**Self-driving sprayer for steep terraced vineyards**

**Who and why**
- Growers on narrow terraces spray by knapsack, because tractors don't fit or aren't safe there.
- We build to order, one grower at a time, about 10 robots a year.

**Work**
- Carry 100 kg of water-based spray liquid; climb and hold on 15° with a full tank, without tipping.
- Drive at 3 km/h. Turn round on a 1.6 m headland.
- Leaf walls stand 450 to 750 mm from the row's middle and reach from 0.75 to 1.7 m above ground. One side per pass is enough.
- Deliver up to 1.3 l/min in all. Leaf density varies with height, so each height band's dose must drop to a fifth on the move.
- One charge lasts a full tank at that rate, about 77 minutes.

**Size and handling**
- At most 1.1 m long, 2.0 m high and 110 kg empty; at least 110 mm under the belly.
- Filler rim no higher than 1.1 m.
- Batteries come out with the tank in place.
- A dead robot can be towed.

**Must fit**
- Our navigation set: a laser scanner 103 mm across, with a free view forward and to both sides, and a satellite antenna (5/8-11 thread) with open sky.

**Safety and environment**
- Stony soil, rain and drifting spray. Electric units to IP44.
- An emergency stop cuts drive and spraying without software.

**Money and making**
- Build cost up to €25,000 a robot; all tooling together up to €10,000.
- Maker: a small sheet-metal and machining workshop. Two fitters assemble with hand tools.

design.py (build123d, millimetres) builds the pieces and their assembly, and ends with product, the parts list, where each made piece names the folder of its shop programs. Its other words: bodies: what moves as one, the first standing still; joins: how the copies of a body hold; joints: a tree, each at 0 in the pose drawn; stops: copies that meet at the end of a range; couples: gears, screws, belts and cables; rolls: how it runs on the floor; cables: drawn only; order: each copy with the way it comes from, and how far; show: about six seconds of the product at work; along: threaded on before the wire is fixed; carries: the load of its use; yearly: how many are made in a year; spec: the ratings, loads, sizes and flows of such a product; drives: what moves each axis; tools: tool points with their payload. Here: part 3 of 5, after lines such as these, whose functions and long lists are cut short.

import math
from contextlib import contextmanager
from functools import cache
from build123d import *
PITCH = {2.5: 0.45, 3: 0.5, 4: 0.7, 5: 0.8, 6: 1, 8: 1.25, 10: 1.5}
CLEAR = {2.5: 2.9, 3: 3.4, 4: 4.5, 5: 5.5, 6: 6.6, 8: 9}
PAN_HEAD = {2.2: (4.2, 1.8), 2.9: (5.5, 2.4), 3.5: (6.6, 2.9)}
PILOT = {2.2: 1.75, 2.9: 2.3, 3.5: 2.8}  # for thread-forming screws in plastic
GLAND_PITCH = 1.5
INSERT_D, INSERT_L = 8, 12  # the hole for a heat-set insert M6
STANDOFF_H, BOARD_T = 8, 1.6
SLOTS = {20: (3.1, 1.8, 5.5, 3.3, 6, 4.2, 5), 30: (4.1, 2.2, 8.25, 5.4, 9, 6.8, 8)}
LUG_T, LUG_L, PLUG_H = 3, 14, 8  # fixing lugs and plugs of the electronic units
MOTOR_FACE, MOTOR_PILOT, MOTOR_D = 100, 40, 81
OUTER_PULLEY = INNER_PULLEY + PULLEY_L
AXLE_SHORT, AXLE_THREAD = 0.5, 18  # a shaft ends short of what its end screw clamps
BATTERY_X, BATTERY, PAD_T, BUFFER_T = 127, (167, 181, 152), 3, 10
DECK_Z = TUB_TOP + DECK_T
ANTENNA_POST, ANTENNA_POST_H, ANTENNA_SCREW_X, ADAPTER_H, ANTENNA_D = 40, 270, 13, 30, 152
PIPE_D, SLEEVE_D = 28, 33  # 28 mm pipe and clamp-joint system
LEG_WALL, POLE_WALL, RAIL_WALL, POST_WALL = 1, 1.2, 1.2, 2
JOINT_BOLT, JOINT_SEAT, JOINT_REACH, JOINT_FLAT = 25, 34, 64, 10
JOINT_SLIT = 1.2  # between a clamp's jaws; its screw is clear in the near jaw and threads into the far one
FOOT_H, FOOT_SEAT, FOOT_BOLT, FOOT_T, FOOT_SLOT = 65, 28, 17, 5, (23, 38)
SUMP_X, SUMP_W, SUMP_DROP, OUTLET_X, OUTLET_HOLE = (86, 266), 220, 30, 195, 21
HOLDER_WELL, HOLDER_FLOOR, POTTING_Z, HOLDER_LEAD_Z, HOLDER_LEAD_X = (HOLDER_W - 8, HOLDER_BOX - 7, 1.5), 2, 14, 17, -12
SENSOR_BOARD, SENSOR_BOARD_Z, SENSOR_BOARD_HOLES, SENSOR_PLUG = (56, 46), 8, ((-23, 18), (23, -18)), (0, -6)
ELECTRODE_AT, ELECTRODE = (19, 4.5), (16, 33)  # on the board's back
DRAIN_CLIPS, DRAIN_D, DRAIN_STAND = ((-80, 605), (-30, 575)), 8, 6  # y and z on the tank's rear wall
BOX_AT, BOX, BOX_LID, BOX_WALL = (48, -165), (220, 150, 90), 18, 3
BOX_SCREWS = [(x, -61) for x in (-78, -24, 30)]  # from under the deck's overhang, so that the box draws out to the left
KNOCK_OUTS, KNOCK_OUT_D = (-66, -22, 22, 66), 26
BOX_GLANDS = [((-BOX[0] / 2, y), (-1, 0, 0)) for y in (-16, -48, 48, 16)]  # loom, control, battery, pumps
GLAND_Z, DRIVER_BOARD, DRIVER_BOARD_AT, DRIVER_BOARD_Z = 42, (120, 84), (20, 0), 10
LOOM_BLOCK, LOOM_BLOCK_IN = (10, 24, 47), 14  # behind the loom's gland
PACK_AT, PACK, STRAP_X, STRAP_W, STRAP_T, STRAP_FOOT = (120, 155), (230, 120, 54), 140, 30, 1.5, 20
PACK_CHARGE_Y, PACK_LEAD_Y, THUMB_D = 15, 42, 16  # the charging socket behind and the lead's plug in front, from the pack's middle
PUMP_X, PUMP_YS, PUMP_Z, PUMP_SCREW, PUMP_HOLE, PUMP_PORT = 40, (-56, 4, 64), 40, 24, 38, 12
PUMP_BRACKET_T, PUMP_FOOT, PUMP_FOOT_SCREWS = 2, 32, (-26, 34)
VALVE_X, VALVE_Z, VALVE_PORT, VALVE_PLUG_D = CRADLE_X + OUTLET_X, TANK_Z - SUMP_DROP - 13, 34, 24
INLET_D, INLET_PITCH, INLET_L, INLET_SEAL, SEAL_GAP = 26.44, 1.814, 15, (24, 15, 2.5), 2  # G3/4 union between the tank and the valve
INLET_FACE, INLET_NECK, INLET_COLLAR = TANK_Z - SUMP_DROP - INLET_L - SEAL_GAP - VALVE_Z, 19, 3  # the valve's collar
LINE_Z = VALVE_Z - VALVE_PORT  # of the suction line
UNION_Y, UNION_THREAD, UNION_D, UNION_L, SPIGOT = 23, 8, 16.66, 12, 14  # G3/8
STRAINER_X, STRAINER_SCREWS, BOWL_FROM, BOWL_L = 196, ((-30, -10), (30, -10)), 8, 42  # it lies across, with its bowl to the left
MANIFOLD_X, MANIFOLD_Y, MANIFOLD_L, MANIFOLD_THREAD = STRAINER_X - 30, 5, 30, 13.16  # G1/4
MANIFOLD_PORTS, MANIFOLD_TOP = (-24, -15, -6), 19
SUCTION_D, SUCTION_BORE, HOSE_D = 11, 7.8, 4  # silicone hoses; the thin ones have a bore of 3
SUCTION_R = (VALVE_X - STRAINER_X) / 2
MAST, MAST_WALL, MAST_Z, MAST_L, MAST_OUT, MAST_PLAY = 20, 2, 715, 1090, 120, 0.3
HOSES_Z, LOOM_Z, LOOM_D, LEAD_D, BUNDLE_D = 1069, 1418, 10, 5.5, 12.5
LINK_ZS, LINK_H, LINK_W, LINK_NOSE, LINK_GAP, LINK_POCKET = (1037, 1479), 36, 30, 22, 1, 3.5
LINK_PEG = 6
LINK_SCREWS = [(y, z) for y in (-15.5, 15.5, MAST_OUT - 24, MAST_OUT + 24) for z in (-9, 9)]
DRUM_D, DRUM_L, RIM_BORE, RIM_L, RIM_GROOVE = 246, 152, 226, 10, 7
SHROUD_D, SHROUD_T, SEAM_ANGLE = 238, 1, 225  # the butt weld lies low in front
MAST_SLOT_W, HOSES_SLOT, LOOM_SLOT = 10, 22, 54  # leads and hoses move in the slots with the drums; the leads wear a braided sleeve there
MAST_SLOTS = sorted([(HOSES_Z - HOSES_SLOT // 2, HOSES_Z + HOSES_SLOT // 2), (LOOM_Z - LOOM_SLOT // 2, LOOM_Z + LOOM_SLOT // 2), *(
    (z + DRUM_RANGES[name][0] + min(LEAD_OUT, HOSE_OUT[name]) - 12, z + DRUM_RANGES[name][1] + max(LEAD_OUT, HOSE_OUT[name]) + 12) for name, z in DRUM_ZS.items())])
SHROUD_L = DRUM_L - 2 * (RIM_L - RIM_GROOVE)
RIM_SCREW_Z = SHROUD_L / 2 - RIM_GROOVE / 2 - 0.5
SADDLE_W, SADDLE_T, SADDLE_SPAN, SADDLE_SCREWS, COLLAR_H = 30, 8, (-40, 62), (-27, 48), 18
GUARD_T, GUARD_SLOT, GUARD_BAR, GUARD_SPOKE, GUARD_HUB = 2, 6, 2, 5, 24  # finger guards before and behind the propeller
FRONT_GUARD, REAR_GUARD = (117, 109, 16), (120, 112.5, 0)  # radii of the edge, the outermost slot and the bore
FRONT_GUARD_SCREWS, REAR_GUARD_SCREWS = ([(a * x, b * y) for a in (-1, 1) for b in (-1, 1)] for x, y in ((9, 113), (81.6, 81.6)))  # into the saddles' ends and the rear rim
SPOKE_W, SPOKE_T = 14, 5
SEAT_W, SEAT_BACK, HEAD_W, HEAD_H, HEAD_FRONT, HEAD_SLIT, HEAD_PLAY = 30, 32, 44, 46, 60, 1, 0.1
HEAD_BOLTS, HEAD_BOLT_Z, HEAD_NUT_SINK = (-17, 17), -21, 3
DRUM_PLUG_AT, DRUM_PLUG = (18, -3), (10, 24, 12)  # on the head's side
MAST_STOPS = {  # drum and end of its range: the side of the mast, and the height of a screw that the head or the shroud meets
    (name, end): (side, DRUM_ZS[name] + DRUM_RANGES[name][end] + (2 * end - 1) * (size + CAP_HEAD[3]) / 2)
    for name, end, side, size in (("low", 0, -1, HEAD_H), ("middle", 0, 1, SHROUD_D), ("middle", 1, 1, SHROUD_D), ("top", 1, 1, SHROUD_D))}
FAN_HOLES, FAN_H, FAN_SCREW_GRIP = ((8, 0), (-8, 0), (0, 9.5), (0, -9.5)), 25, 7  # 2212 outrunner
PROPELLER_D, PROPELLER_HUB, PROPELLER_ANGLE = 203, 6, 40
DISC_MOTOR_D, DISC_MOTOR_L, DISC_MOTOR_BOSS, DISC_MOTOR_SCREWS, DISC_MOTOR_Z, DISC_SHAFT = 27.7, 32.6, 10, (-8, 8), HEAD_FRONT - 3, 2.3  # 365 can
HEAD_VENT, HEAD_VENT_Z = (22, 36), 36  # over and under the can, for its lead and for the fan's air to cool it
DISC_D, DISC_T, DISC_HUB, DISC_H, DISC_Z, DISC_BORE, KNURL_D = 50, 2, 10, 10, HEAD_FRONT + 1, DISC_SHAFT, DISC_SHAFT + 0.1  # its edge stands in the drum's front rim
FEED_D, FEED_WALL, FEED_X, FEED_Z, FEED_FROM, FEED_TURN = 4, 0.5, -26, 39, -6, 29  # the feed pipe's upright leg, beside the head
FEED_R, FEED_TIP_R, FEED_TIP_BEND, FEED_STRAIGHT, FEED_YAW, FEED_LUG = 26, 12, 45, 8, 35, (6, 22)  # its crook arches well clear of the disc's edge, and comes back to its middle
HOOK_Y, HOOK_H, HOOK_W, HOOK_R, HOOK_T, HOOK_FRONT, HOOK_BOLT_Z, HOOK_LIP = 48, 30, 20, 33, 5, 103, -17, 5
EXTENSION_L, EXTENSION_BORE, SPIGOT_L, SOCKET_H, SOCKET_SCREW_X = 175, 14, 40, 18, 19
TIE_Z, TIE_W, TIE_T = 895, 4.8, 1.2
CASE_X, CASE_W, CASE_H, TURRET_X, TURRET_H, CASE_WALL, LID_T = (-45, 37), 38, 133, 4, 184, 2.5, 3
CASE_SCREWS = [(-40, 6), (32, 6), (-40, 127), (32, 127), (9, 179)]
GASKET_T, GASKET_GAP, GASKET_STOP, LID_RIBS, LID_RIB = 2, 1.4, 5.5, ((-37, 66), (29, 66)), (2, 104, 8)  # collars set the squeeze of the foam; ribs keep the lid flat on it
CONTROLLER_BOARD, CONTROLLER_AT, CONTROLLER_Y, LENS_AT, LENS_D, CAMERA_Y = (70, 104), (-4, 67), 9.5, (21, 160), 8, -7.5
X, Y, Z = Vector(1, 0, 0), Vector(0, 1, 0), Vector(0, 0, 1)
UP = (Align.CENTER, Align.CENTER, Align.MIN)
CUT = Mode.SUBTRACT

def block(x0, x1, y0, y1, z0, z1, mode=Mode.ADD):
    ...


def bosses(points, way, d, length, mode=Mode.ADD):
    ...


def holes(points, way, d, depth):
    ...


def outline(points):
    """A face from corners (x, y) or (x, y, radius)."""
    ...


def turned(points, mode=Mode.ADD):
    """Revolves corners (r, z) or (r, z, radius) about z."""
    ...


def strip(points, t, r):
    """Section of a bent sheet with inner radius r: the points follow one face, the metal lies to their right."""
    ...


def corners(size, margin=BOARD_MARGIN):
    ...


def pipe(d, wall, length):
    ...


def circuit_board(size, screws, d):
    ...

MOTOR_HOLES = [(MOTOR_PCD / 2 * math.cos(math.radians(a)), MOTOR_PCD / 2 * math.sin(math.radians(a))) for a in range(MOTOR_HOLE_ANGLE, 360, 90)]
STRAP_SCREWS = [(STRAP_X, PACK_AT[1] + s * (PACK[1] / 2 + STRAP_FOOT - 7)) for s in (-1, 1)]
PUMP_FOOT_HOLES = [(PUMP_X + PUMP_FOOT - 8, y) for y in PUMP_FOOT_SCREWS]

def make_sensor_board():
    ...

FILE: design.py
@cache
def make_sensor_potting():
    with BuildPart() as resin:
        with BuildSketch(Plane.XY.offset(HOLDER_FLOOR)):
            RectangleRounded(*HOLDER_WELL)
        extrude(amount=POTTING_Z - HOLDER_FLOOR)
        add(Pos(0, 0, SENSOR_BOARD_Z) * make_sensor_board(), mode=CUT)
        add(Pos(*ELECTRODE_AT, SENSOR_BOARD_Z) * make_electrode_pad(), mode=CUT)
        holes([(*p, 0) for p in SENSOR_BOARD_HOLES], Z, 6, SENSOR_BOARD_Z)
        holes([(*p, 0) for p in SENSOR_BOARD_HOLES], Z, PAN_HEAD[2.2][0], SENSOR_BOARD_Z + BOARD_T + PAN_HEAD[2.2][1])
    return resin.part


@cache
def make_electrode_pad():
    """Squeezed between the board's electrode and the tank's wall, it leaves no gap for air or spray."""
    with BuildPart() as pad:
        Box(*ELECTRODE, SENSOR_BOARD_Z + 1, align=(Align.CENTER, Align.CENTER, Align.MAX))
    return pad.part


@cache
def make_tank_outlet():
    r = INLET_D / 2
    with BuildPart() as outlet:  # spin-welded boss, G3/4 outside
        turned([(6, 4), (OUTLET_HOLE / 2, 4), (OUTLET_HOLE / 2, 0), (24, 0), (24, -4), (r, -4), (r, 1 - INLET_L), (r - 1, -INLET_L), (6, -INLET_L)])
    return outlet.part


@cache
def make_outlet_seal():
    outside, bore, thick = INLET_SEAL
    return pipe(outside, (outside - bore) / 2, thick)  # squeezed until the valve's nose meets the boss


@cache
def make_outlet_valve():
    """Three ways: the tank above, the strainer toward +y, the drain toward -y."""
    seat, port = VALVE_PLUG_D / 2 + 0.03, (0, 0, -VALVE_PORT)
    collar, nose, neck, under = INLET_SEAL[0] / 2, INLET_SEAL[1] / 2 - 0.1, INLET_NECK / 2, INLET_FACE - INLET_COLLAR
    inlet = [(6, INLET_FACE + SEAL_GAP), (nose, INLET_FACE + SEAL_GAP), (nose, INLET_FACE), (collar, INLET_FACE), (collar, under), (neck, under), (neck, -12, 1)]
    with BuildPart() as body:
        turned([*inlet, (22, -12, 1.5), (22, -14), (28, -16), (28, -21), (22, -21), (22, -47), (28, -47), (28, -50), (seat, -50), (seat, -47.05), (seat + 1, -47.05), (seat + 1, -44.95), (seat, -44.95), (seat, -20), (6, -20)])
        bosses([(0, 18, -VALVE_PORT)], Y, UNION_D, UNION_Y + UNION_THREAD - 18)
        bosses([(0, -18, -VALVE_PORT)], -Y, DRAIN_D - 1.5, SPIGOT + 8)
        holes([port], Y, 8, UNION_Y + UNION_THREAD)
        holes([port], -Y, 5, SPIGOT + 26)
    return body.part


@cache
def make_outlet_valve_nut():
    """Captive behind the collar: the valve is aimed first, then the nut draws it tight."""
    under, mouth = INLET_FACE - INLET_COLLAR, INLET_FACE + INLET_L - 4
    with BuildPart() as nut:
        with BuildSketch(Plane.XY.offset(mouth)):
            RegularPolygon(16, 6, major_radius=False)
            Circle(INLET_NECK / 2 + 0.2, mode=CUT)
        extrude(amount=under - INLET_COLLAR - mouth)
        holes([(0, 0, under)], Z, INLET_D, mouth - under)
    return nut.part


@cache
def make_outlet_valve_plug():
    """Its knob is turned by the rim: as drawn it sprays, a quarter turn shuts, a half turn drains."""
    r = VALVE_PLUG_D / 2
    with BuildPart() as plug:
        turned([(0, -20.03), (r, -20.03), (r, -45), (r + 1, -45), (r + 1, -47), (r, -47), (r, -50.03), (20, -50.03), (20, -62, 3), (0, -62)])
        holes([(0, 0, -20)], -Z, 10, VALVE_PORT - 15)
        holes([(0, 0, -VALVE_PORT)], Y, 8, r + 1)
    return plug.part


@cache
def make_strainer():
    """Its z points to the bowl and its y up. The line comes in along the axis and leaves toward -x."""
    floor, side, reach = DECK_Z - LINE_Z, STRAINER_X - MANIFOLD_X, STRAINER_SCREWS[1][0] + 6
    with BuildPart() as head:
        block(-reach, reach, floor, floor + LUG_T, -MANIFOLD_Y - 8, 7 - STRAINER_SCREWS[0][1])
        block(-12, 12, floor, -20, -MANIFOLD_Y - 8, 8 - MANIFOLD_Y)
        turned([(4, -UNION_Y - UNION_THREAD), (UNION_D / 2, -UNION_Y - UNION_THREAD), (UNION_D / 2, -20), (22, -20, 3), (22, BOWL_FROM), (17, BOWL_FROM), (17, -15), (4, -15)])
        bosses([(-18, 0, -MANIFOLD_Y)], -X, 20, side - 18)
        holes([(0, 0, -MANIFOLD_Y)], -X, 7, side)
        holes([(-side, 0, -MANIFOLD_Y)], X, MANIFOLD_THREAD, UNION_THREAD + 1)
        holes([(x, floor, -y) for x, y in STRAINER_SCREWS], Y, CLEAR[4], LUG_T)
    return head.part


@cache
def make_strainer_bowl():
    end = BOWL_FROM + BOWL_L
    with BuildPart() as bowl:
        turned([(17, BOWL_FROM), (20, BOWL_FROM), (20, end, 4), (0, end), (0, end - 3), (17, end - 3, 2)])
    return bowl.part


@cache
def make_manifold():
    """Its thread points to +x."""
    with BuildPart() as manifold:
        bosses([(0, 0, 0)], X, MANIFOLD_THREAD, UNION_THREAD)
        bosses([(0, 0, 0)], -X, 16, MANIFOLD_L)
        bosses([(x, 0, 0) for x in MANIFOLD_PORTS], Z, 3.6, MANIFOLD_TOP)
        holes([(UNION_THREAD, 0, 0)], -X, 7, MANIFOLD_L + UNION_THREAD - 3)
        holes([(x, 0, 0) for x in MANIFOLD_PORTS], Z, 2.4, MANIFOLD_TOP)
    return manifold.part


@cache
def make_hose_union():
    """Swivel nut with its seal, and barb; it is done up by hand."""
    with BuildPart() as union:
        turned([(UNION_D / 2, 0), (11.5, 0, 0.5), (11.5, UNION_L, 1.5), (4, UNION_L), (4, UNION_L + SPIGOT), (3, UNION_L + SPIGOT), (3, UNION_THREAD), (UNION_D / 2, UNION_THREAD)])
    return union.part


@cache
def make_suction_hose():
    """A U whose ends lie on y = 0."""
    r, straight = SUCTION_R, SPIGOT + 1
    with BuildPart() as hose:
        with BuildLine() as path:
            Line((-r, 0), (-r, straight))
            ThreePointArc((-r, straight), (0, straight + r), (r, straight))
            Line((r, straight), (r, 0))
        with BuildSketch(Plane((-r, 0, 0), z_dir=Y)):
            Circle(SUCTION_D / 2)
            Circle(SUCTION_BORE / 2, mode=CUT)
        sweep(path=path.wire())
    return hose.part


@cache
def make_drain_clip():
    """Its pad lies on z = 0; the hose runs along y."""
    r = DRAIN_D / 2
    with BuildPart() as clip:
        Box(32, 26, 1, align=UP)
        bosses([(0, -6, DRAIN_STAND)], Y, DRAIN_D + 3, 12)
        holes([(0, -6, DRAIN_STAND)], Y, DRAIN_D + 0.4, 12)
        block(1 - r, r - 1, -6, 6, DRAIN_STAND, 2 * DRAIN_D, CUT)
    return clip.part


@cache
def make_hose_clip():
    with BuildPart() as clip:
        with BuildSketch():
            Circle(SUCTION_D / 2 + 0.5)
            with Locations((0, SUCTION_D / 2 + 1)):
                RectangleRounded(5, 4, 1)
            Circle(SUCTION_D / 2 - 0.05, mode=CUT)
        extrude(amount=3, both=True)
    return clip.part

@cache
def make_pump_bracket():
    """Its upright lies against x = 0."""
    y0, y1 = PUMP_YS[0] - 30, PUMP_YS[-1] + 30
    with BuildPart() as bracket:
        extrude(Plane.XZ.offset(-y1) * strip([(PUMP_FOOT, 0), (-PUMP_BRACKET_T, 0), (-PUMP_BRACKET_T, PUMP_Z + 32)], PUMP_BRACKET_T, PUMP_BRACKET_T), y1 - y0)
        holes([(0, y, PUMP_Z) for y in PUMP_YS], -X, PUMP_HOLE, PUMP_BRACKET_T)
        holes([(0, y + s * PUMP_SCREW, PUMP_Z) for y in PUMP_YS for s in (-1, 1)], -X, CLEAR[4], PUMP_BRACKET_T)
        holes([(x - PUMP_X, y, 0) for x, y in PUMP_FOOT_HOLES], Z, CLEAR[4], PUMP_BRACKET_T)
    return bracket.part


@cache
def make_pump():
    """Roller head on z = 0 with its two tube ends up; the geared motor lies behind."""
    with BuildPart() as pump:
        turned([(0, -72), (14, -72), (14, -28), (18.5, -28), (18.5, 0), (21.5, 0), (21.5, 24, 2), (17, 24), (17, 4), (3.05, 4), (3.05, -10), (0, -10)])
        with BuildSketch():
            SlotOverall(2 * PUMP_SCREW + 11, 22)
            Circle(20, mode=CUT)
            with GridLocations(2 * PUMP_SCREW, 0, 2, 1):
                Circle(2, mode=CUT)
        extrude(amount=8)
        bosses([(s * PUMP_PORT, 17, 15) for s in (-1, 1)], Y, 3.6, 18)
    return pump.part


@cache
def make_pump_rotor():
    with BuildPart() as rotor:
        turned([(0, -9.9), (3, -9.9), (3, 5), (15.5, 5), (15.5, 7), (3, 7), (3, 20), (15.5, 20), (15.5, 22), (0, 22)])
        with Locations((0, 0, 13.5)), PolarLocations(10, 3):
            Cylinder(5, 13)
    return rotor.part


@cache
def make_sprayer_battery():
    with BuildPart() as pack:
        Box(*PACK, align=UP)
        fillet(pack.edges().filter_by(Axis.X).group_by(Axis.Z)[-1], 4)
        block(PACK[0] / 2 - 6, PACK[0] / 2, PACK_CHARGE_Y - 6, PACK_CHARGE_Y + 6, 0, 12, CUT)
        block(-PACK[0] / 2 - 8, -PACK[0] / 2, PACK_LEAD_Y - 8, PACK_LEAD_Y + 8, 28, 38)
    return pack.part


@cache
def make_battery_strap():
    w, h = PACK[1] / 2 + STRAP_T + 0.3, PACK[2] + PAD_T - 1 + STRAP_T  # it squeezes a foam pad
    out = PACK[1] / 2 + STRAP_FOOT
    with BuildPart() as strap:
        extrude(Plane.YZ * strip([(-out, STRAP_T), (-w, STRAP_T), (-w, h), (w, h), (w, STRAP_T), (out, STRAP_T)], STRAP_T, STRAP_T), STRAP_W / 2, both=True)
        holes([(0, y - PACK_AT[1], 0) for _, y in STRAP_SCREWS], Z, CLEAR[4], STRAP_T)
    return strap.part


DRIVER_BOARD_SCREWS = [(DRIVER_BOARD_AT[0] + x, DRIVER_BOARD_AT[1] + y) for x, y in corners(DRIVER_BOARD)]


@cache
def make_supply_box():
    length, width, height = BOX[0], BOX[1], BOX[2] - BOX_LID
    with BuildPart() as box:
        with BuildSketch():
            RectangleRounded(length, width, 8)
        extrude(amount=height)
        with BuildSketch(Plane.XY.offset(BOX_WALL)):
            RectangleRounded(length - 2 * BOX_WALL, width - 2 * BOX_WALL, 5)
            with Locations(*corners(BOX, 8)):
                Circle(6, mode=CUT)
        extrude(amount=height, mode=CUT)
        bosses([(*p, 0) for p in DRIVER_BOARD_SCREWS], Z, 7, DRIVER_BOARD_Z)
        holes([(*p, 1.5) for p in DRIVER_BOARD_SCREWS], Z, PILOT[2.9], DRIVER_BOARD_Z)
        holes([(*p, height) for p in corners(BOX, 8)], -Z, PILOT[3.5], 14)
        bosses([(*p, 0) for p in BOX_SCREWS], Z, 10, 13)
        holes([(*p, 0) for p in BOX_SCREWS], Z, 4, 10)  # blind inserts
        for s in (-1, 1):
            with BuildSketch(Plane.XZ.offset(s * width / 2)), Locations(*[(x, GLAND_Z - 10) for x in KNOCK_OUTS]):
                Circle(KNOCK_OUT_D / 2)
            extrude(amount=-s, mode=CUT)
        for at, way in BOX_GLANDS:
            holes([(*at, GLAND_Z)], -Vector(way), 16, BOX_WALL)
    return box.part


@cache
def make_supply_box_lid():
    with BuildPart() as lid:
        with BuildSketch():
            RectangleRounded(BOX[0], BOX[1], 8)
        extrude(amount=BOX_LID)
        fillet(lid.edges().group_by(Axis.Z)[-1], 3)
        with BuildSketch():
            RectangleRounded(BOX[0] - 2 * BOX_WALL, BOX[1] - 2 * BOX_WALL, 5)
            with Locations(*corners(BOX, 8)):
                Circle(6, mode=CUT)
        extrude(amount=BOX_LID - BOX_WALL, mode=CUT)
        holes([(*p, 0) for p in corners(BOX, 8)], Z, 3.9, BOX_LID)
        holes([(*p, 3) for p in corners(BOX, 8)], Z, 7.6, BOX_LID)
    return lid.part


@cache
def make_driver_board():
    return circuit_board(DRIVER_BOARD, corners(DRIVER_BOARD), 3.2)


@cache
def make_fan_controller():
    with BuildPart() as controller:
        Box(34, 24, 10, align=UP)
        fillet(controller.edges().filter_by(Axis.X).group_by(Axis.Z)[-1], 3)
    return controller.part


@cache
def make_loom_terminals():
    """The loom enters at -x; the leads of the fan controllers and of the driver board plug in at +x."""
    z = GLAND_Z - BOX_WALL
    with BuildPart() as terminals:
        Box(*LOOM_BLOCK, align=UP)
        holes([(-0.5, 0, z)], -X, LOOM_D, LOOM_BLOCK[0])
        block(0.5, LOOM_BLOCK[0], -10, 10, z - 4, z + 4, CUT)
    return terminals.part


@cache
def make_relay():
    with BuildPart() as relay:
        Box(22, 44, 30, align=UP)
        fillet(relay.edges().filter_by(Axis.Z), 2)
        with Locations((0, 0, 30)), GridLocations(0, 14, 1, 3):
            Box(12, 10, PLUG_H, align=UP)
    return relay.part


# ======================================================================== mast and drums
@cache
def make_mast():
    with BuildPart() as mast:
        with BuildSketch():
            Rectangle(MAST, MAST)
            Rectangle(MAST - 2 * MAST_WALL, MAST - 2 * MAST_WALL, mode=CUT)
        extrude(amount=MAST_L)
        with BuildSketch(Plane((-MAST / 2, 0, -MAST_Z), x_dir=Z, z_dir=X)):
            for low, high in MAST_SLOTS:
                with Locations(((low + high) / 2, 0)):
                    SlotOverall(high - low, MAST_SLOT_W)
        extrude(amount=MAST_WALL, mode=CUT)
        holes([(-MAST / 2, 0, z - MAST_Z) for z in LINK_ZS], X, LINK_PEG + 0.5, MAST)
        for side, z in MAST_STOPS.values():
            holes([(0, side * MAST / 2, z - MAST_Z)], -side * Y, 3, MAST_WALL)
    return mast.part


@cache
def make_mast_plug():
    bore = MAST - 2 * MAST_WALL
    with BuildPart() as plug:  # keeps rain out of the mast
        Box(MAST, MAST, 1, align=UP)
        Box(bore + 0.3, bore + 0.3, 5, align=(Align.CENTER, Align.CENTER, Align.MAX))
        Box(bore - 2.4, bore - 2.4, 5, align=(Align.CENTER, Align.CENTER, Align.MAX), mode=CUT)
    return plug.part


@cache
def make_drum_plug():
    """The drum's lead plugs in at +y; the motors' tails leave its sides."""
    with BuildPart() as plug:
        Box(*DRUM_PLUG, align=(Align.MAX, Align.CENTER, Align.CENTER))
        block(-DRUM_PLUG[0] - 1.5, -DRUM_PLUG[0], 0, DRUM_PLUG[1] / 2, -2, 2)  # latch and key
    return plug.part


@cache
def make_link_half():
    """Two of these clamp the mast, at the origin, to the corner post."""
    with BuildPart() as link:
        with BuildSketch():
            add(outline([(0, -LINK_NOSE), (LINK_W / 2, -LINK_NOSE, 2), (LINK_W / 2, MAST_OUT + 31, 2), (0, MAST_OUT + 31)]))
            with Locations((0, MAST_OUT)):
                Circle(PIPE_D / 2 + 4)
                Circle(PIPE_D / 2, mode=CUT)
            Rectangle(MAST, MAST, mode=CUT)
        extrude(amount=LINK_H / 2, both=True)
        block(-PIPE_D, LINK_GAP / 2, -MAST, 2 * MAST_OUT, -LINK_H, LINK_H, CUT)
        bosses([(MAST / 2, 0, 0)], -X, LINK_PEG, MAST_WALL)  # sets the mast's height
        holes([(0, y, z) for y, z in LINK_SCREWS], X, CLEAR[4], LINK_W)
        with BuildSketch(Plane.YZ.offset(LINK_W / 2 - LINK_POCKET)), Locations(*LINK_SCREWS):
            RegularPolygon(3.75, 6, major_radius=False, rotation=30)  # takes a head or a nut
        extrude(amount=2 * LINK_POCKET, mode=CUT)
    return link.part


@cache
def make_loom_plug():
    """Its ribbed tail sits in the bush at the foot of the mast's post, so the mast comes off without opening the supply box."""
    with BuildPart() as plug:
        turned([(BUNDLE_D / 2, 10), (9.5, 10), (10.2, 8), (10.2, 0), (12, 0), (12, -14, 1), (9, -14), (9, -24), (7, -30), (LOOM_D / 2, -30), (LOOM_D / 2, -14), (BUNDLE_D / 2, -14)])
        block(-1.5, 1.5, -13, -11, -12, -2)  # key
    return plug.part


SHROUD_HOLES = [(a, z, 3.2) for a in (90, 270) for z in SADDLE_SCREWS] + [(a, s * RIM_SCREW_Z, 2.5) for a in (0, 180) for s in (-1, 1)]  # angle, z, diameter
SHROUD_WINDOW, STOP_PASS = MAST + 1.5, 3  # the window reaches further forward, where the low drum's stop screw passes


@cache
def make_shroud():
    with BuildPart() as shroud:
        with BuildSketch():
            Circle(SHROUD_D / 2)
            Circle(SHROUD_D / 2 - SHROUD_T, mode=CUT)
        extrude(amount=SHROUD_L / 2, both=True)
        with Locations((0, 0, STOP_PASS / 2)):
            Box(SHROUD_WINDOW, DRUM_D, SHROUD_WINDOW + STOP_PASS, mode=CUT)
        for angle, z, d in SHROUD_HOLES:
            holes([(0, 0, z)], X.rotate(Axis.Z, angle), d, DRUM_D)
    return shroud.part


@cache
def make_drum_rim():
    """Its groove takes the shroud's edge, which lies at z = 0."""
    face, back, r = RIM_L - RIM_GROOVE, -RIM_GROOVE, SHROUD_D / 2
    screw = RIM_SCREW_Z - SHROUD_L / 2
    with BuildPart() as rim:
        turned([(RIM_BORE / 2, back, 1), (RIM_BORE / 2, face, 2), (DRUM_D / 2, face, 2), (DRUM_D / 2, back, 1), (r + 0.7, back), (r + 0.25, back + 1), (r + 0.25, 0), (r - SHROUD_T - 0.25, 0), (r - SHROUD_T - 0.25, back + 1), (r - SHROUD_T - 0.7, back)])
        for way in (X, -X):
            holes([(0, 0, screw)], way, PILOT[2.2], r)
            holes([way * (r - SHROUD_T / 2) + Z * screw], way, 2.4, RIM_L)
        holes([(*p, face) for p in REAR_GUARD_SCREWS], -Z, PILOT[2.2], 6)  # used at the rear only
    return rim.part


def fan_guard(size, screws, d):
    """Rings and spokes, cut from sheet."""
    edge, first, bore = size
    slot = first
    with BuildPart() as guard:
        with BuildSketch():
            Circle(edge)
            while slot > GUARD_HUB:
                Circle(slot, mode=CUT)
                Circle(slot - GUARD_SLOT)
                slot -= GUARD_SLOT + GUARD_BAR
            with PolarLocations(0, 8):
                Rectangle(first + 1, GUARD_SPOKE, align=(Align.MIN, Align.CENTER))
            if bore:
                Circle(bore, mode=CUT)
            with Locations(*screws):
                Circle(d / 2, mode=CUT)
        extrude(amount=GUARD_T)
    return guard.part


@cache
def make_front_guard():
    """Lies on the saddles' ends, round the fan motor."""
    return fan_guard(FRONT_GUARD, FRONT_GUARD_SCREWS, 3.2)


@cache
def make_rear_guard():
    return fan_guard(REAR_GUARD, REAR_GUARD_SCREWS, 2.5)


@cache
def make_drum_carrier():
    """Seat of the fan motor behind the mast, with a spoke to a collar and saddle at the top and the bottom."""
    r, back = SHROUD_D / 2 - SHROUD_T, -MAST / 2 - MAST_PLAY
    with BuildPart() as carrier:
        for y0, y1 in ((r - SADDLE_T - 1, r), (-r, SADDLE_T + 1 - r)):
            block(-SADDLE_W / 2, SADDLE_W / 2, y0, y1, *SADDLE_SPAN)
        for y in (r - COLLAR_H, -r):
            block(-SADDLE_W / 2, SADDLE_W / 2, y, y + COLLAR_H, back - SPOKE_T, -back + SPOKE_T)
        block(-SPOKE_W / 2, SPOKE_W / 2, -r, r, back - SPOKE_T, back)
        Cylinder(r, DRUM_L, mode=Mode.INTERSECT)
        block(-SEAT_W / 2, SEAT_W / 2, -HEAD_H / 2, HEAD_H / 2, -SEAT_BACK, back)
        block(back, -back, HOOK_Y - 7, HOOK_Y + 7, HOOK_BOLT_Z - 6, back)  # lug for a feed holder
        Box(-2 * back, DRUM_D, -2 * back, mode=CUT)
        block(-3.5, 3.5, -r, COLLAR_H - r, 0, STOP_PASS - back, CUT)
        holes([(-HEAD_W, y, HEAD_BOLT_Z) for y in HEAD_BOLTS] + [(-HEAD_W, HOOK_Y, HOOK_BOLT_Z)], X, CLEAR[4], 2 * HEAD_W)
        holes([(*p, back) for p in FAN_HOLES], -Z, CLEAR[3], SEAT_BACK)
        holes([(*p, FAN_SCREW_GRIP - SEAT_BACK) for p in FAN_HOLES], Z, 6.4, SEAT_BACK)
        holes([(0, 0, -SEAT_BACK)], Z, 7, 3)
        for way in (Y, -Y):
            holes([way * r + Z * z for z in SADDLE_SCREWS], -way, PILOT[2.9], SADDLE_T + 1)
        holes([(*p, SADDLE_SPAN[0]) for p in FRONT_GUARD_SCREWS], Z, PILOT[2.9], 9)
    return carrier.part


@cache
def make_drum_head():
    """Holds the disc motor ahead of the mast; two cross screws draw its ears onto the mast."""
    with BuildPart() as head:
        block(-HEAD_W / 2, HEAD_W / 2, -HEAD_H / 2, HEAD_H / 2, 2 - SEAT_BACK, HEAD_FRONT)
        fillet(head.edges().filter_by(Axis.Y), 3)
        block(FEED_X - FEED_D / 2, 1 - HEAD_W / 2, *FEED_LUG, FEED_Z - 5, FEED_Z + 5)
        block(-MAST / 2 - HEAD_PLAY, MAST / 2 + HEAD_PLAY, -HEAD_H, HEAD_H, -SEAT_BACK, MAST / 2, CUT)
        block(-SEAT_W / 2 - HEAD_SLIT, SEAT_W / 2, -HEAD_H, HEAD_H, -SEAT_BACK, -MAST / 2 + 0.5, CUT)
        holes([(0, 0, -SEAT_BACK)], Z, DISC_MOTOR_D + 0.5, SEAT_BACK + DISC_MOTOR_Z)
        holes([(0, 0, DISC_MOTOR_Z)], Z, DISC_MOTOR_BOSS + 0.4, HEAD_FRONT)
        holes([(x, 0, DISC_MOTOR_Z) for x in DISC_MOTOR_SCREWS], Z, CLEAR[2.5], HEAD_FRONT)
        with BuildSketch(Plane.XZ), Locations((0, HEAD_VENT_Z)):
            RectangleRounded(*HEAD_VENT, 4)
        extrude(amount=HEAD_H / 2, both=True, mode=CUT)
        holes([(-HEAD_W, y, HEAD_BOLT_Z) for y in HEAD_BOLTS], X, CLEAR[4], 2 * HEAD_W)
        with BuildSketch(Plane.YZ.offset(HEAD_W / 2)), Locations(*[(y, HEAD_BOLT_Z) for y in HEAD_BOLTS]):
            RegularPolygon(3.65, 6, major_radius=False, rotation=30)  # holds the nut, so that one key sets the drum
        extrude(amount=-HEAD_NUT_SINK, mode=CUT)
        with BuildSketch(Plane.XZ), Locations((FEED_X - FEED_D / 2, FEED_Z)):
            SlotCenterToCenter(FEED_D, FEED_D + 0.3)  # the feed pipe is glued into this groove
        extrude(amount=-HEAD_H, mode=CUT)
    return head.part


@cache
def make_fan_motor():
    with BuildPart() as stator:
        turned([(2.3, 0), (12.8, 0), (12.8, 3.5), (10, 3.5), (10, 7), (11, 7), (11, 19), (10, 19), (10, 22), (2.3, 22)])
        holes([(*p, 0) for p in FAN_HOLES], Z, 3, 3.5)
    return stator.part


@cache
def make_fan_motor_bell():
    with BuildPart() as bell:
        turned([(0, 0.5), (2.2, 0.5), (2.2, 22.5), (11.25, 22.5), (11.25, 4), (13.95, 4), (13.95, 23.4), (13.3, 24), (6, 24), (6, FAN_H), (3, FAN_H), (3, FAN_H + 13.4), (2.4, FAN_H + 14), (0, FAN_H + 14)])
    return bell.part


@cache
def make_propeller():
    rows = ((6, 8, 4.5, 30), (20, 12, 3, 36), (40, 20, 2.2, 25), (62, 19, 1.8, 17), (85, 12, 1.4, 12), (PROPELLER_D / 2, 4, 1, 10))  # radius, chord, thickness, pitch angle
    with BuildPart() as blade:
        for r, chord, thick, pitch in rows:
            with BuildSketch(Plane.YZ.offset(r)), Locations((0, PROPELLER_HUB / 2)):
                Ellipse(chord / 2, thick / 2, rotation=pitch)
        loft()
    with BuildPart() as propeller:
        Cylinder(9, PROPELLER_HUB, align=UP)
        with PolarLocations(0, 4):
            add(blade.part)
        Hole(3)
    return propeller.part


@cache
def make_disc_motor():
    with BuildPart() as motor:
        with BuildSketch():
            Circle(DISC_MOTOR_D / 2)
        extrude(amount=-DISC_MOTOR_L)
        fillet(motor.edges().group_by(Axis.Z)[-1], 0.9)
        Cylinder(DISC_MOTOR_BOSS / 2, 2, align=UP)
        holes([(x, 0, 0) for x in DISC_MOTOR_SCREWS], -Z, 2.5, 4)
        holes([(0, 0, 2)], -Z, DISC_SHAFT + 0.04, 10)
        for y in (-8, 8):
            block(-1.2, 1.2, y - 0.2, y + 0.2, -DISC_MOTOR_L - 3, -DISC_MOTOR_L)
    return motor.part


@cache
def make_disc_motor_shaft():
    with BuildPart() as shaft:
        turned([(0, -7.9), (DISC_SHAFT / 2, -7.9), (DISC_SHAFT / 2, 12.8), (DISC_SHAFT / 2 - 0.2, 13), (0, 13)])
        with Locations((0, 0, DISC_Z - DISC_MOTOR_Z + 0.5)), PolarLocations(KNURL_D / 2 - 0.1, 12):
            Cylinder(0.1, 5, align=UP)  # straight knurl
    return shaft.part


def disc_profile():
    return [(DISC_HUB / 2 - 0.5, 0), (DISC_HUB / 2, 0.5), (DISC_HUB / 2, DISC_H - DISC_T), (DISC_D / 2 - 1.5, DISC_H - DISC_T), (DISC_D / 2, DISC_H - 0.5), (DISC_D / 2, DISC_H)]


@cache
def make_disc():
    with BuildPart() as disc:  # the thin rim sheds fine drops
        turned([(DISC_BORE / 2, 0), *disc_profile(), (DISC_BORE / 2, DISC_H)])
    return disc.part


@cache
def make_feed_pipe():
    """Its leg runs along y, and its crook leans toward x."""
    with BuildPart() as tube:
        with BuildLine() as path:
            run = Line((0, FEED_FROM), (0, FEED_TURN))
            for radius, angle in ((FEED_R, 180), (FEED_TIP_R, FEED_TIP_BEND)):
                bend = JernArc(run @ 1, run % 1, radius, -angle)
                run = Line(bend @ 1, bend @ 1 + (bend % 1) * FEED_STRAIGHT)
        with BuildSketch(Plane((0, FEED_FROM, 0), z_dir=Y)):
            Circle(FEED_D / 2)
            Circle(FEED_D / 2 - FEED_WALL, mode=CUT)
        sweep(path=path.wire())
    return tube.part


@cache
def make_feed_holder():
    """A hook that reaches round the disc; the feed pipe runs inside it, and its lip steadies the pipe's end."""
    top, side = HOOK_Y + HOOK_H / 2, MAST / 2 + MAST_PLAY
    centre, tip = (HOOK_FRONT - HOOK_R, top - HOOK_R), DISC_Z + DISC_H + 2
    with BuildPart() as holder:
        with BuildSketch(Plane((0, 0, 0), x_dir=Z, z_dir=-X)):
            with Locations(centre):
                Circle(HOOK_R)
                Circle(HOOK_R - HOOK_T, mode=CUT)
            add(outline([(0, -HOOK_R), (tip, -HOOK_R), (tip, centre[1]), (centre[0], centre[1]), (centre[0], top), (0, top)]), mode=CUT)
            add(outline([(side, top), (side, top - 16), (side + 5, top - 16), (side + 16, top - HOOK_T, 10), (centre[0], top - HOOK_T), (centre[0], top)]))
            add(outline([(tip, 0), (tip + 5, 1), (tip + 5, HOOK_LIP), (tip, HOOK_LIP)]))
        extrude(amount=HOOK_W / 2, both=True)
        block(-side - 4.5, side + 4.5, top - HOOK_H, top, HOOK_BOLT_Z - 7, side + 7)
        block(-side, side, top - HOOK_H, top, HOOK_BOLT_Z - 7, side, CUT)
        holes([(-HEAD_W, HOOK_Y, HOOK_BOLT_Z)], X, CLEAR[4], 2 * HEAD_W)
        holes([(-HEAD_W, top - 5, side + 3.5)], X, CLEAR[3], 2 * HEAD_W)
    return holder.part


# ======================================================================== controller box
@cache
def make_pole_extension():
    r, spigot, bore = PIPE_D / 2, PIPE_D / 2 - POLE_WALL, EXTENSION_BORE / 2
    with BuildPart() as extension:
        turned([(bore, -SPIGOT_L), (spigot - 1.2, -SPIGOT_L), (spigot - 0.15, 1 - SPIGOT_L), (spigot - 0.15, 0), (r, 0), (r, EXTENSION_L - 0.5), (r - 0.5, EXTENSION_L), (bore, EXTENSION_L)])
    return extension.part


@cache
def make_cable_tie():
    with BuildPart() as tie:
        with BuildSketch():
            Circle(PIPE_D / 2 + TIE_T)
            with Locations((0, PIPE_D / 2 + 2.5)):
                RectangleRounded(7, 6, 1)
            Circle(PIPE_D / 2, mode=CUT)
        extrude(amount=TIE_W / 2, both=True)
    return tie.part


def case_outline(inset):
    (x0, x1), i = CASE_X, inset
    return Plane.XZ * outline([(x0 + i, i, 2), (x1 - i, i, 2), (x1 - i, TURRET_H - i, 2), (TURRET_X + i, TURRET_H - i, 2), (TURRET_X + i, CASE_H - i), (x0 + i, CASE_H - i, 2)])


CONTROLLER_SCREWS = [(CONTROLLER_AT[0] + x, CONTROLLER_AT[1] + z) for x, z in corners(CONTROLLER_BOARD)]


@cache
def make_controller_case():
    """Open toward -y; the slit socket under it clamps the pole."""
    w = CASE_W / 2
    with BuildPart() as case:
        extrude(case_outline(0), w, both=True)
        extrude(Pos(0, w - CASE_WALL) * case_outline(CASE_WALL), CASE_W, dir=-Y, mode=CUT)
        bosses([(x, -w, z) for x, z in CASE_SCREWS], Y, 8, CASE_W - 1)
        bosses([(x, -w, z) for x, z in CASE_SCREWS], -Y, GASKET_STOP, GASKET_GAP)
        holes([(x, -w - GASKET_GAP, z) for x, z in CASE_SCREWS], Y, PILOT[2.9], 12)
        bosses([(x, w - 1, z) for x, z in CONTROLLER_SCREWS], -Y, 7, w - 1 - CONTROLLER_Y)
        holes([(x, CONTROLLER_Y, z) for x, z in CONTROLLER_SCREWS], Y, PILOT[2.9], 8.4)
        block(LENS_AT[0] - 8, LENS_AT[0] + 8, CAMERA_Y, w - 1, LENS_AT[1] - 8, LENS_AT[1] + 8)
        block(-SOCKET_SCREW_X - 5, SOCKET_SCREW_X + 5, 1.5 - w, w - 1.5, -SOCKET_H, 0)
        holes([(0, 0, 0)], -Z, PIPE_D, SOCKET_H)
        holes([(0, 0, 0)], Z, 18, CASE_WALL)
        block(-30, 30, -0.75, 0.75, -SOCKET_H, 0, CUT)
        holes([(s * SOCKET_SCREW_X, -w, -SOCKET_H / 2 - 2) for s in (-1, 1)], Y, CLEAR[4], CASE_W)
    return case.part


@cache
def make_controller_lid():
    with BuildPart() as lid:
        extrude(case_outline(0), LID_T, dir=-Y)
        holes([(x, 0, z) for x, z in CASE_SCREWS], -Y, 3.2, LID_T)
        holes([(LENS_AT[0], 0, LENS_AT[1])], -Y, LENS_D + 0.4, LID_T)
        with BuildSketch(Plane.XZ), Locations(*LID_RIBS):
            SlotOverall(LID_RIB[1], LID_RIB[0], rotation=90)
        extrude(amount=-LID_RIB[2])
    return lid.part


@cache
def make_controller_gasket():
    """Closed-cell foam, stuck to the lid. It seals on the case's rim and round the lens."""
    with BuildPart() as gasket:
        extrude(case_outline(0), GASKET_T, dir=Y)
        holes([(x, 0, z) for x, z in CASE_SCREWS], Y, GASKET_STOP, GASKET_T)
        holes([(LENS_AT[0], 0, LENS_AT[1])], Y, LENS_D - 0.6, GASKET_T)
        with BuildSketch(Plane.XZ), Locations(*LID_RIBS):
            SlotOverall(LID_RIB[1] + 0.5, LID_RIB[0] + 0.5, rotation=90)
        extrude(amount=-GASKET_T, mode=CUT)
    return gasket.part


@cache
def make_controller_board():
    return circuit_board(CONTROLLER_BOARD, corners(CONTROLLER_BOARD), 3.2)


@cache
def make_camera_module():
    with BuildPart() as camera:
        Box(24, 24, 3, align=UP)
        Box(12, 12, 9, align=UP)
        Cylinder(LENS_D / 2, 15.5, align=UP)
        holes([(0, 0, 15.5)], -Z, 5, 1)
    return camera.part


# ======================================================================== what is made and what is bought
SHEET, BAR, PROFILE, STEEL, PIPE, NYLON = "aluminium 5052-H32", "aluminium 6061-T6", "aluminium 6063-T6", "mild steel S235", "stainless steel 304", "PA12"
YELLOW, GREY = "#f5b400 paint", "#35373c paint"
MADE = {  # material, finish: pieces
    (SHEET, "black paint"): ["Side plate", "Belly", "Hatch", "Cross wall", "Sill", "Bay", "Shelf", "Tank bearer"],
    (BAR, "black paint"): ["Ledge", "Side rib", "Jack block", "Deck"],
    (SHEET, YELLOW): ["Front cover", "Rear cover"],
    (SHEET, GREY): ["Lower side panel", "Upper side panel"],
    (SHEET, "grey paint"): ["Roof blade"],
    (SHEET, "aluminium"): ["Lower front panel", "Upper front panel", "Battery stop", "Pump bracket", "Battery strap", "Shroud", "Front guard", "Rear guard", "Motor bracket", "Bracket foot", "Bracket gusset"],
    (BAR, "aluminium"): ["Stay block", "Bearing housing", "Axle hanger", "Tray", "Bridge washer"],
    (PROFILE, "black aluminium"): ["Deck rail", "End rail", "Cross bar"],
    (PROFILE, "aluminium"): ["Cross rail", "Front post", "Rear post", "Upper post", "Lower beam", "Lower foot beam", "Upper beam", "Upper foot beam", "Mast"],
    (STEEL, "black paint"): ["Bumper"],
    ("structural steel S355", "black paint"): ["Stay"],
    ("structural steel S355", "zinc steel"): ["Nut plate"],
    ("structural steel S355", "blackened steel"): ["End washer"],
    ("alloy steel 42CrMo4", "zinc steel"): ["Axle", "Short axle"],
    ("steel C45", "zinc steel"): ["Hub"],
    ("stainless steel 303", "stainless steel"): ["Pulley spacer", "Seal sleeve"],
    (PIPE, "stainless steel"): ["Side pipe", "End pipe", "Leg", "Corner stub", "Camera pole", "Mast post", "Feed pipe"],
    (NYLON, "black plastic"): ["Tower prop", "Top plate", "Roof", "Antenna post", "Sensor holder", "Link half", "Drum rim", "Drum carrier", "Drum head", "Pole extension", "Controller case", "Controller lid"],
    (NYLON, "white plastic"): ["Feed holder"],
    ("acetal (POM)", "black plastic"): ["Disc"],
    ("foam", "black rubber"): ["Controller gasket"],
    ("acrylic", "#77797c plastic"): ["Stop overlay", "Status overlay"],
    ("HDPE", "#c8e010 plastic"): ["Tank"],
    ("FR4", "green plastic"): ["Base board", "Driver board", "Controller board", "Sensor board"]}
PIECES = {name: {"folder": name.lower().replace(" ", "_"), "material": material, "finish": finish} for (material, finish), names in MADE.items() for name in names}


def thread(d, start, end, pitch=None, male=False):
    return {"male": male, "d": d, "pitch": pitch or PITCH[d], "from": list(start), "to": list(end)}


def buy(piece, sold_as, material, finish, grams, *threads, **more):
    PIECES[piece] = {"bought": sold_as, "material": material, "finish": finish, "grams": grams, **({"threads": list(threads)} if threads else {}), **more}


def joint_thread(way, face):
    return thread(6, way * JOINT_BOLT - face * JOINT_SLIT / 2, way * JOINT_BOLT - face * JOINT_FLAT)


WHEEL = "pneumatic wheel 13 x 5.00-6, lug tread, on a split steel rim"
GEARMOTOR = ("planetary gear motor 24 V 250 W, 90 : 1, 51 rpm, 37 N m, 120 N m short-time, taper roller output bearings for 5.5 kN radial, "
             "with thermistor, 0.75 N m spring-applied brake with release lever, and quadrature encoder")
BATTERY_PACK = "lithium-ion battery pack 25.2 V, 50 Ah when charged to 28.7 V, with protection board, thermistor, 60 A fuse, terminal boots and folding handle"
BEARING = "double-row ball bearing 3005-2RS, 25 x 47 x 16"
TAIL_BEARING = "ball bearing 6004-2RS, 20 x 42 x 12"
RELEASE = "self-locking pull control with T-handle, stroke 12, two Bowden cables and one NC contact 24 V 4 A"
CONNECTOR = "two-pole panel connector 60 A, socket and latching plug"
STOP = "emergency stop button 22 mm, 30 mm head, twist release, 2 NC 24 V 6 A"
SCANNER = "16-beam laser scanner 12 V 8 W, Ethernet"
STEREO = "stereo camera, 120 mm base, USB 5 V 2 W"
ANTENNA = "GNSS survey antenna, 5/8-11, fed through its coaxial lead"
CORNER_CLAMP = "pipe clamp joint 28 mm, three-way corner"
VALVE = "three-way plug valve with hand knob, inlet with a swivel nut G3/4, outlets G3/8 and barb 6, with a friction seat"
STRAINER = "line strainer on a foot, 50 mesh, inlet G3/8, outlet G1/4"
PUMP = "gear motor 24 V 10 W, 330 rpm, with peristaltic pump head, 1.7 ml a turn"
FAN_MOTOR = "brushless outrunner motor 2212, closed bell, IP44, 450 KV, 24 V 160 W, shaft M6"
DISC_MOTOR = "small brushed DC motor 365, closed can, 24 V 10 W, 15000 rpm without load, 7.5 mN m rated, 36 mN m at stall, knurled shaft"
SHAFT_END, G_EIGHTHS = OUTER_PULLEY - MOTOR_FACE - AXLE_SHORT, 1.337  # the pitch of G1/4 and G3/8
buy("Tyre", WHEEL, "rubber", "black rubber", 2100)
buy("Wheel rim", WHEEL, "steel", "black paint", 950)
buy("Gearmotor", GEARMOTOR, "steel", "black paint", 4500, *(thread(6, (*p, 0), (*p, -14)) for p in MOTOR_HOLES))
buy("Gearmotor brake", GEARMOTOR, "steel", "zinc steel", 330)
buy("Gearmotor lever", GEARMOTOR, "steel", "zinc steel", 28)
buy("Gearmotor encoder", GEARMOTOR, "PA6", "black plastic", 60)
buy("Gearmotor shaft", GEARMOTOR, "steel", "steel", 330, thread(8, (0, 0, SHAFT_END), (0, 0, SHAFT_END - AXLE_THREAD)))
buy("Motor washer", "thick washer DIN 7349 6.4 x 17 x 3, 200 HV", "steel", "zinc steel", 4.6)
buy("Pulley", "timing pulley 20-8M-30, flanged, bore 25 H7 with keyway", "steel", "blackened steel", 305)
buy("Twin pulley", "timing pulley 20-8M, 70 wide, without flanges, bore 25 H7 with keyway", "aluminium 7075-T6", "aluminium", 210)
buy("Wheel belt", "polyurethane timing belt 1184-8M-30, carbon cord, 4.5 kN working pull", "TPU", "black rubber", 170, flexible=True)
buy("Motor belt", "polyurethane timing belt 584-8M-30, carbon cord, 4.5 kN working pull", "TPU", "black rubber", 85, flexible=True)
buy("Pulley key", "parallel key DIN 6885 A 8 x 7 x 63", "steel", "steel", 27)
buy("Hub key", "parallel key DIN 6885 A 8 x 7 x 28", "steel", "steel", 11.5)
buy("Bearing inner", BEARING, "steel", "steel", 38)
buy("Bearing outer", BEARING, "steel", "steel", 80)
buy("Tail bearing inner", TAIL_BEARING, "steel", "steel", 24)
buy("Tail bearing outer", TAIL_BEARING, "steel", "steel", 45)
buy("Support washer", "support washer DIN 988 S 20 x 28 x 2", "spring steel", "steel", 4.7)
buy("Spring pin", "slotted spring pin ISO 8752 5 x 20, heavy duty, 17.54 kN", "spring steel", "blackened steel", 1.8)
buy("Circlip", "internal circlip DIN 472 47 x 1.75", "spring steel", "blackened steel", 7, flexible=True)
buy("Shaft seal", "rotary shaft seal 32 x 42 x 7, type A, nbr", "rubber NBR", "black rubber", 7)
buy("Tube plug", "ribbed plug for tube 25 x 1.5", "LDPE", "black plastic", 2, flexible=True)
buy("Pipe plug", "ribbed plug for tube 28 x 1", "LDPE", "black plastic", 2.5, flexible=True)
buy("Post bush", "ribbed cable bush for tube 28 x 2", "LDPE", "black plastic", 2, flexible=True)
buy("Post cap", "ribbed plug for tube 28 x 2, with a membrane for a cable bundle", "LDPE", "black plastic", 2.5, flexible=True)
buy("Pole bush", "ribbed cable bush for tube 28 x 1.2", "LDPE", "black plastic", 2, flexible=True)
buy("Mast plug", "ribbed plug for square tube 20 x 2", "LDPE", "#c9cbcc plastic", 1, flexible=True)
buy("Battery", BATTERY_PACK, "ABS", "#1c3fc0 plastic", 6500)
buy("Battery handle", BATTERY_PACK, "ABS", "#1c3fc0 plastic", 20)
buy("Battery pad", "self-adhesive foam strip 20 x 3", "foam", "black rubber", 1)
buy("Strap pad", "self-adhesive foam strip 20 x 3, short", "foam", "black rubber", 0.5)
buy("Battery buffer", "self-adhesive foam strip 20 x 10", "foam", "black rubber", 4)
buy("Bearer pad", "self-adhesive rubber strip 28 x 3", "rubber EPDM", "black rubber", 16)
buy("Electrode pad", "conductive foam pad 16 x 33 x 12, closed cell, self-adhesive", "foam", "black rubber", 0.6)  # drawn squeezed to 9
buy("Sensor potting", "clear two-part silicone potting resin, 29 ml", "silicone rubber", "clear", 29)
buy("Battery socket", CONNECTOR, "PC", "red plastic", 14)
buy("Battery plug", CONNECTOR, "PC", "red plastic", 16)
buy("Stop button", STOP, "PA6", "black plastic", 20, thread(22, (0, 0, 0), (0, 0, -13), 1.5, True))
buy("Stop button head", STOP, "PA6", "red plastic", 10)
buy("Stop contacts", STOP, "PA6", "black plastic", 35, thread(22, (0, 0, 0), (0, 0, 11), 1.5))
buy("Key switch", "key switch 19 mm, 24 V 4 A", "zinc", "black paint", 40, thread(19, (0, 0, 0), (0, 0, -16), 1, True))
buy("Power button", "latching lit push button 19 mm, two poles, 24 V 3 A", "stainless steel", "stainless steel", 25, thread(19, (0, 0, 0), (0, 0, -16), 1, True))
buy("Release control", RELEASE, "zinc", "black paint", 55, thread(19, (0, 0, 0), (0, 0, -16), 1, True))
buy("Release handle", RELEASE, "PA6", "black plastic", 25)
buy("Panel nut", "panel nut M19 x 1", "brass", "nickel", 4, thread(19, (0, 0, 0), (0, 0, 3), 1))
buy("Status display", "panel indicator with five lamps, I2C, 5 V 0.3 W, adhesive gasket", "PC", "#3a4048 plastic", 30)
buy("Motor driver", "sealed brushed motor driver 24 V, 40 A, with inputs for PWM, direction, 24 V enable and current limit, a current monitor output and thermistor cut-back", "aluminium", "black aluminium", 120)
buy("Braking chopper", "sealed braking chopper for 24 V, cuts in at 29.2 V, with its 3.6 ohm resistor, 250 W on a metal wall", "aluminium", "black aluminium", 300)
buy("Contactor", "two-pole DC contactor 60 A, coil 24 V 4 W", "PA6", "black plastic", 200)
buy("Fuse block", "sealed panel fuse block 24 V with minus rail, 50 A traction and 10 A logic fuse", "PA6", "black plastic", 70)
buy("Battery guard", "battery guard 24 V 20 A, remote on and off with 30 s delay, cuts off at 22 V", "PA6", "black plastic", 90)
buy("Computer", "fanless computer 12 V 35 W", "aluminium", "black aluminium", 1300)
buy("Converter", "DC converter 24 V to 12 V 100 W", "aluminium", "aluminium", 280)
buy("Inertial unit", "inertial measurement unit, USB 5 V 0.5 W", "aluminium", "orange paint", 55)
buy("Receiver", "RTK GNSS receiver, USB 5 V 2 W", "aluminium", "aluminium", 120)
buy("Router", "wireless router, power over Ethernet 12 V 5 W", "aluminium", "black aluminium", 240)
buy("Standoff", "hexagon standoff M3 x 8, male and female", "brass", "brass", 1.5, thread(3, (0, 0, 0), (0, 0, -5), male=True), thread(3, (0, 0, STANDOFF_H), (0, 0, STANDOFF_H - 6)))
buy("Grommet", "rubber grommet for a 30 hole, panel 4", "rubber", "black rubber", 4, flexible=True)
buy("Shelf grommet", "rubber grommet for a 30 hole, panel 1.5", "rubber", "black rubber", 3, flexible=True)
for size in SLOTS:
    buy(f"Slot nut {size}", f"sliding slot nut M5 for {size} mm profile", "steel", "zinc steel", size // 6, thread(5, (0, 0, -0.5), (0, 0, 0.25 * (SLOTS[size][4] - SLOTS[size][1]) - SLOTS[size][4])))
buy("Insert", "knurled heat-set insert M6 x 12, 8.7 over the knurl, for an 8 hole", "brass", "brass", 3, thread(6, (0, 0, 0), (0, 0, -INSERT_L)))  # drawn at the hole's size
buy("Thumb screw", "flat knurled screw DIN 653 M4 x 5", "stainless steel", "stainless steel", 6, thread(4, (0, 0, 0), (0, 0, -5), male=True))
buy("Lead clip", "cable P-clip 12, screw M5", "PA6", "black plastic", 3)
buy("Cable tie", "cable tie 4.8 x 160, trimmed", "PA6", "white plastic", 0.8, flexible=True)
buy("Loom plug", "sealed round in-line connector, 15 poles, 12 A, keyed", "PA6", "white plastic", 25)
buy("Drum plug", "sealed in-line connector, 5 poles, 8 A, keyed, on an adhesive foot", "PA6", "black plastic", 5)
buy("Gusset", "corner bracket 28 x 28 for 30 mm profile", "aluminium", "aluminium", 20)
buy("Tripod screw", "button head screw 1/4-20 UNC x 1/2", "stainless steel", "stainless steel", 5, thread(6.35, (0, 0, 0), (0, 0, -12.7), 1.27, True))
buy("Scanner", SCANNER, "aluminium", "aluminium", 780, thread(6.35, (0, 0, 0), (0, 0, 8), 1.27))
buy("Scanner window", SCANNER, "PC", "#12404a plastic", 50)
buy("Stereo camera", STEREO, "aluminium", "aluminium", 150, thread(6.35, (0, 0, 0), (0, 0, 7), 1.27))
buy("Stereo camera back", STEREO, "ABS", "black plastic", 10)
buy("Aerial", "paddle aerial 2.4 GHz with M10 x 1 bulkhead", "ABS", "black plastic", 60, thread(10, (0, 0, 0), (0, 0, -14), 1, True))
buy("Aerial nut", "panel nut M10 x 1", "brass", "nickel", 3, thread(10, (0, 0, 0), (0, 0, 3), 1))

buy("Antenna adapter", "thread adapter M6 to 5/8-11", "aluminium", "white paint", 70, thread(6, (0, 0, 0), (0, 0, -10), male=True), thread(15.88, (0, 0, ADAPTER_H), (0, 0, ADAPTER_H + 14), 2.309, True))
buy("Antenna", ANTENNA, "aluminium", "#c9cbcc paint", 300, thread(15.88, (0, 0, 0), (0, 0, 16), 2.309))
buy("Antenna dome", ANTENNA, "ASA", "white plastic", 100)
buy("Corner joint", CORNER_CLAMP, "steel", "black paint", 105)
buy("Corner inner shell", CORNER_CLAMP, "steel", "black paint", 85, joint_thread(X, -Y), joint_thread(Y, -X))
buy("Tee joint", "pipe clamp joint 28 mm, tee", "steel", "black paint", 130, joint_thread(-Z, -Y))
buy("Pipe foot", "pipe clamp foot 28 mm, slotted flange 5 thick", "steel", "zinc steel", 200, thread(6, (0, JOINT_SLIT / 2, FOOT_BOLT), (0, SLEEVE_D / 2 - 1, FOOT_BOLT)))
buy("Filler basket", "filler strainer basket for a 215 neck", "PP", "black plastic", 190)
buy("Well nut", "closed well nut M4, EPDM", "rubber EPDM", "black rubber", 2, thread(4, (0, 0, 1), (0, 0, -16)))
buy("Tank outlet", "spin-weld boss G3/4, male", "HDPE", "black plastic", 14, thread(INLET_D, (0, 0, -4), (0, 0, -INLET_L), INLET_PITCH, True))
buy("Outlet valve", VALVE, "PP", "black plastic", 60, thread(UNION_D, (0, UNION_Y, -VALVE_PORT), (0, UNION_Y + UNION_THREAD, -VALVE_PORT), G_EIGHTHS, True))
buy("Outlet valve plug", VALVE, "PP", "white plastic", 22)
buy("Outlet valve nut", VALVE, "PP", "black plastic", 7, thread(INLET_D, (0, 0, INLET_FACE + INLET_L - 4), (0, 0, INLET_FACE - 1), INLET_PITCH))
buy("Strainer", STRAINER, "PP", "black plastic", 45, thread(UNION_D, (0, 0, -UNION_Y), (0, 0, -UNION_Y - UNION_THREAD), G_EIGHTHS, True),
    thread(MANIFOLD_THREAD, (MANIFOLD_X - STRAINER_X, 0, -MANIFOLD_Y), (MANIFOLD_X - STRAINER_X + UNION_THREAD + 1, 0, -MANIFOLD_Y), G_EIGHTHS))
buy("Strainer bowl", STRAINER, "PP", "white plastic", 18)
buy("Outlet seal", "flat seal for a G3/4 union, 24 x 15 x 2.5, FKM", "rubber FKM", "black rubber", 1.3)
buy("Manifold", "barbed hose manifold, G1/4 to three of 3 bore", "PP", "black plastic", 7, thread(MANIFOLD_THREAD, (0, 0, 0), (UNION_THREAD, 0, 0), G_EIGHTHS, True))
buy("Hose union", "hose union G3/8 with swivel nut and FKM seal, barb 8", "PP", "black plastic", 4, thread(UNION_D, (0, 0, 0), (0, 0, UNION_THREAD), G_EIGHTHS))
buy("Drain clip", "weld-on hose clip 8", "HDPE", "#c9cbcc plastic", 1.5)
buy("Suction hose", "silicone hose 8 x 11, cut to length", "silicone rubber", "#dcdcb4 plastic", 8, flexible=True)
buy("Hose clip", "ear clip for a hose of 11", "stainless steel", "stainless steel", 1.5)
buy("Pump", PUMP, "PA6", "black plastic", 260, *(thread(4, (s * PUMP_SCREW, 0, 0), (s * PUMP_SCREW, 0, 8)) for s in (-1, 1)))
buy("Pump rotor", PUMP, "acetal (POM)", "white plastic", 15)
buy("Sprayer battery", "lithium-ion battery 21.6 V 25 Ah in a hard case, with protection board, thermistor, 25 A fuse, plug and charging socket", "ABS", "#f0c020 plastic", 2300)
buy("Supply box", "junction box 220 x 150 x 90 IP56, base with blind inserts", "ABS", "#d2d4d6 plastic", 300, *(thread(4, (*p, 0), (*p, 10)) for p in BOX_SCREWS),
    *(thread(16, (*at, GLAND_Z), Vector(*at, GLAND_Z) - Vector(way) * BOX_WALL, GLAND_PITCH) for at, way in BOX_GLANDS))
buy("Supply box lid", "junction box 220 x 150 x 90 IP56, lid", "ABS", "#d2d4d6 plastic", 140)
buy("Fan controller", "brushless motor controller 24 V 12 A, servo input", "PVC", "black plastic", 25)
buy("Loom terminals", "plug-in terminal block, 15 poles, 12 A, keyed", "PA6", "white plastic", 15)
buy("Relay", "power relay 30 A, coil 24 V 1.6 W, in a socket with a minus rail and four fuses, three of 7.5 A and one of 5 A", "PA6", "black plastic", 55)
buy("Fan motor", FAN_MOTOR, "aluminium", "black aluminium", 30, *(thread(3, (*p, 0), (*p, 3.5)) for p in FAN_HOLES))
buy("Fan motor bell", FAN_MOTOR, "aluminium", "black aluminium", 26, thread(6, (0, 0, FAN_H), (0, 0, FAN_H + 14), male=True))
buy("Propeller", "four-blade propeller 8 x 4.5, bore 6", "PA6-GF30", "black plastic", 16)
buy("Disc motor", DISC_MOTOR, "steel", "zinc steel", 55, *(thread(2.5, (x, 0, 0), (x, 0, -4)) for x in DISC_MOTOR_SCREWS))
buy("Disc motor shaft", DISC_MOTOR, "steel", "steel", 0.5)
buy("Camera module", "camera module with leaf classifier, serial, 5 V 1 W", "FR4", "black plastic", 8)
PIECES.update({"Clinch nut": {"bought": "CLINCH M5"}, "Clinch nut M6": {"bought": "CLINCH M6"}, "Deck gland": {"bought": "GLAND M12"},
               "Gland": {"bought": "GLAND M16"}})  # a gland that takes two or three cables has an insert with as many holes


# ======================================================================== placing, in the order of assembly
PLACES, JOINS, JOINTS, COUPLES, DRIVES, STOPS, CABLES, WHEELS = {}, [], [], [], [], [], [], []
BODIES, ORDER = {"chassis": []}, []
BENCHES = [ORDER]
HALF_TURNS = (Location(), Rot(0, 0, 180))  # the right side and the front end are the left side and the rear end, turned round
FLIP, SIDES = Rot(180, 0, 0), (-1, 1)


def numbers(vector):
    return [round(v, 3) + 0.0 for v in Vector(vector)]


def spot(place, *point):
    return (place * Pos(*point)).position


def heading(place, way=Z):
    return spot(place, way) - place.position


def copies(piece, places, body=None):
    """Adds copies of a piece and gives their names."""
    places = [places] if isinstance(places, Location) else list(places)
    there = PLACES.setdefault(piece, [])
    names = [f"{piece}-{len(there) + k + 1}" for k in range(len(places))]
    there.extend(places)
    if body:
        BODIES.setdefault(body, []).extend(names)
    return names


def step(names, way, travel):
    BENCHES[-1].append({"put": names, **({"from": numbers(way), "travel": travel} if BENCHES[-1] else {})})
    return names


def by_path(*moves):
    """The last step's way out, where that is not straight."""
    BENCHES[-1][-1] = {"put": BENCHES[-1][-1]["put"], "path": [numbers(move) for move in moves]}


def put(piece, places, way=Z, travel=20, body=None):
    return step(copies(piece, places, body), way, travel)


def in_place(piece, place, how):
    names = copies(piece, place)
    BENCHES[-1].append({"put": names, "in_place": how})
    return names


def put_unit(place, way, travel, *parts):
    """The parts (piece, body) of one bought unit."""
    return step([name for piece, body in parts for name in copies(piece, place, body)], way, travel)


def join(these, those, how):
    JOINS.extend([a, b, how] for a in these for b in those)


@contextmanager
def bench(name, way=Z, travel=20):
    """What is put inside is built aside, and then goes in as one."""
    BENCHES.append([])
    yield
    steps = BENCHES.pop()
    BENCHES[-1].append({"group": name, "steps": steps})
    BENCHES[-1].append({"put": ["@" + name], **({"from": numbers(way), "travel": travel} if any("put" in s for s in BENCHES[-1]) else {})})
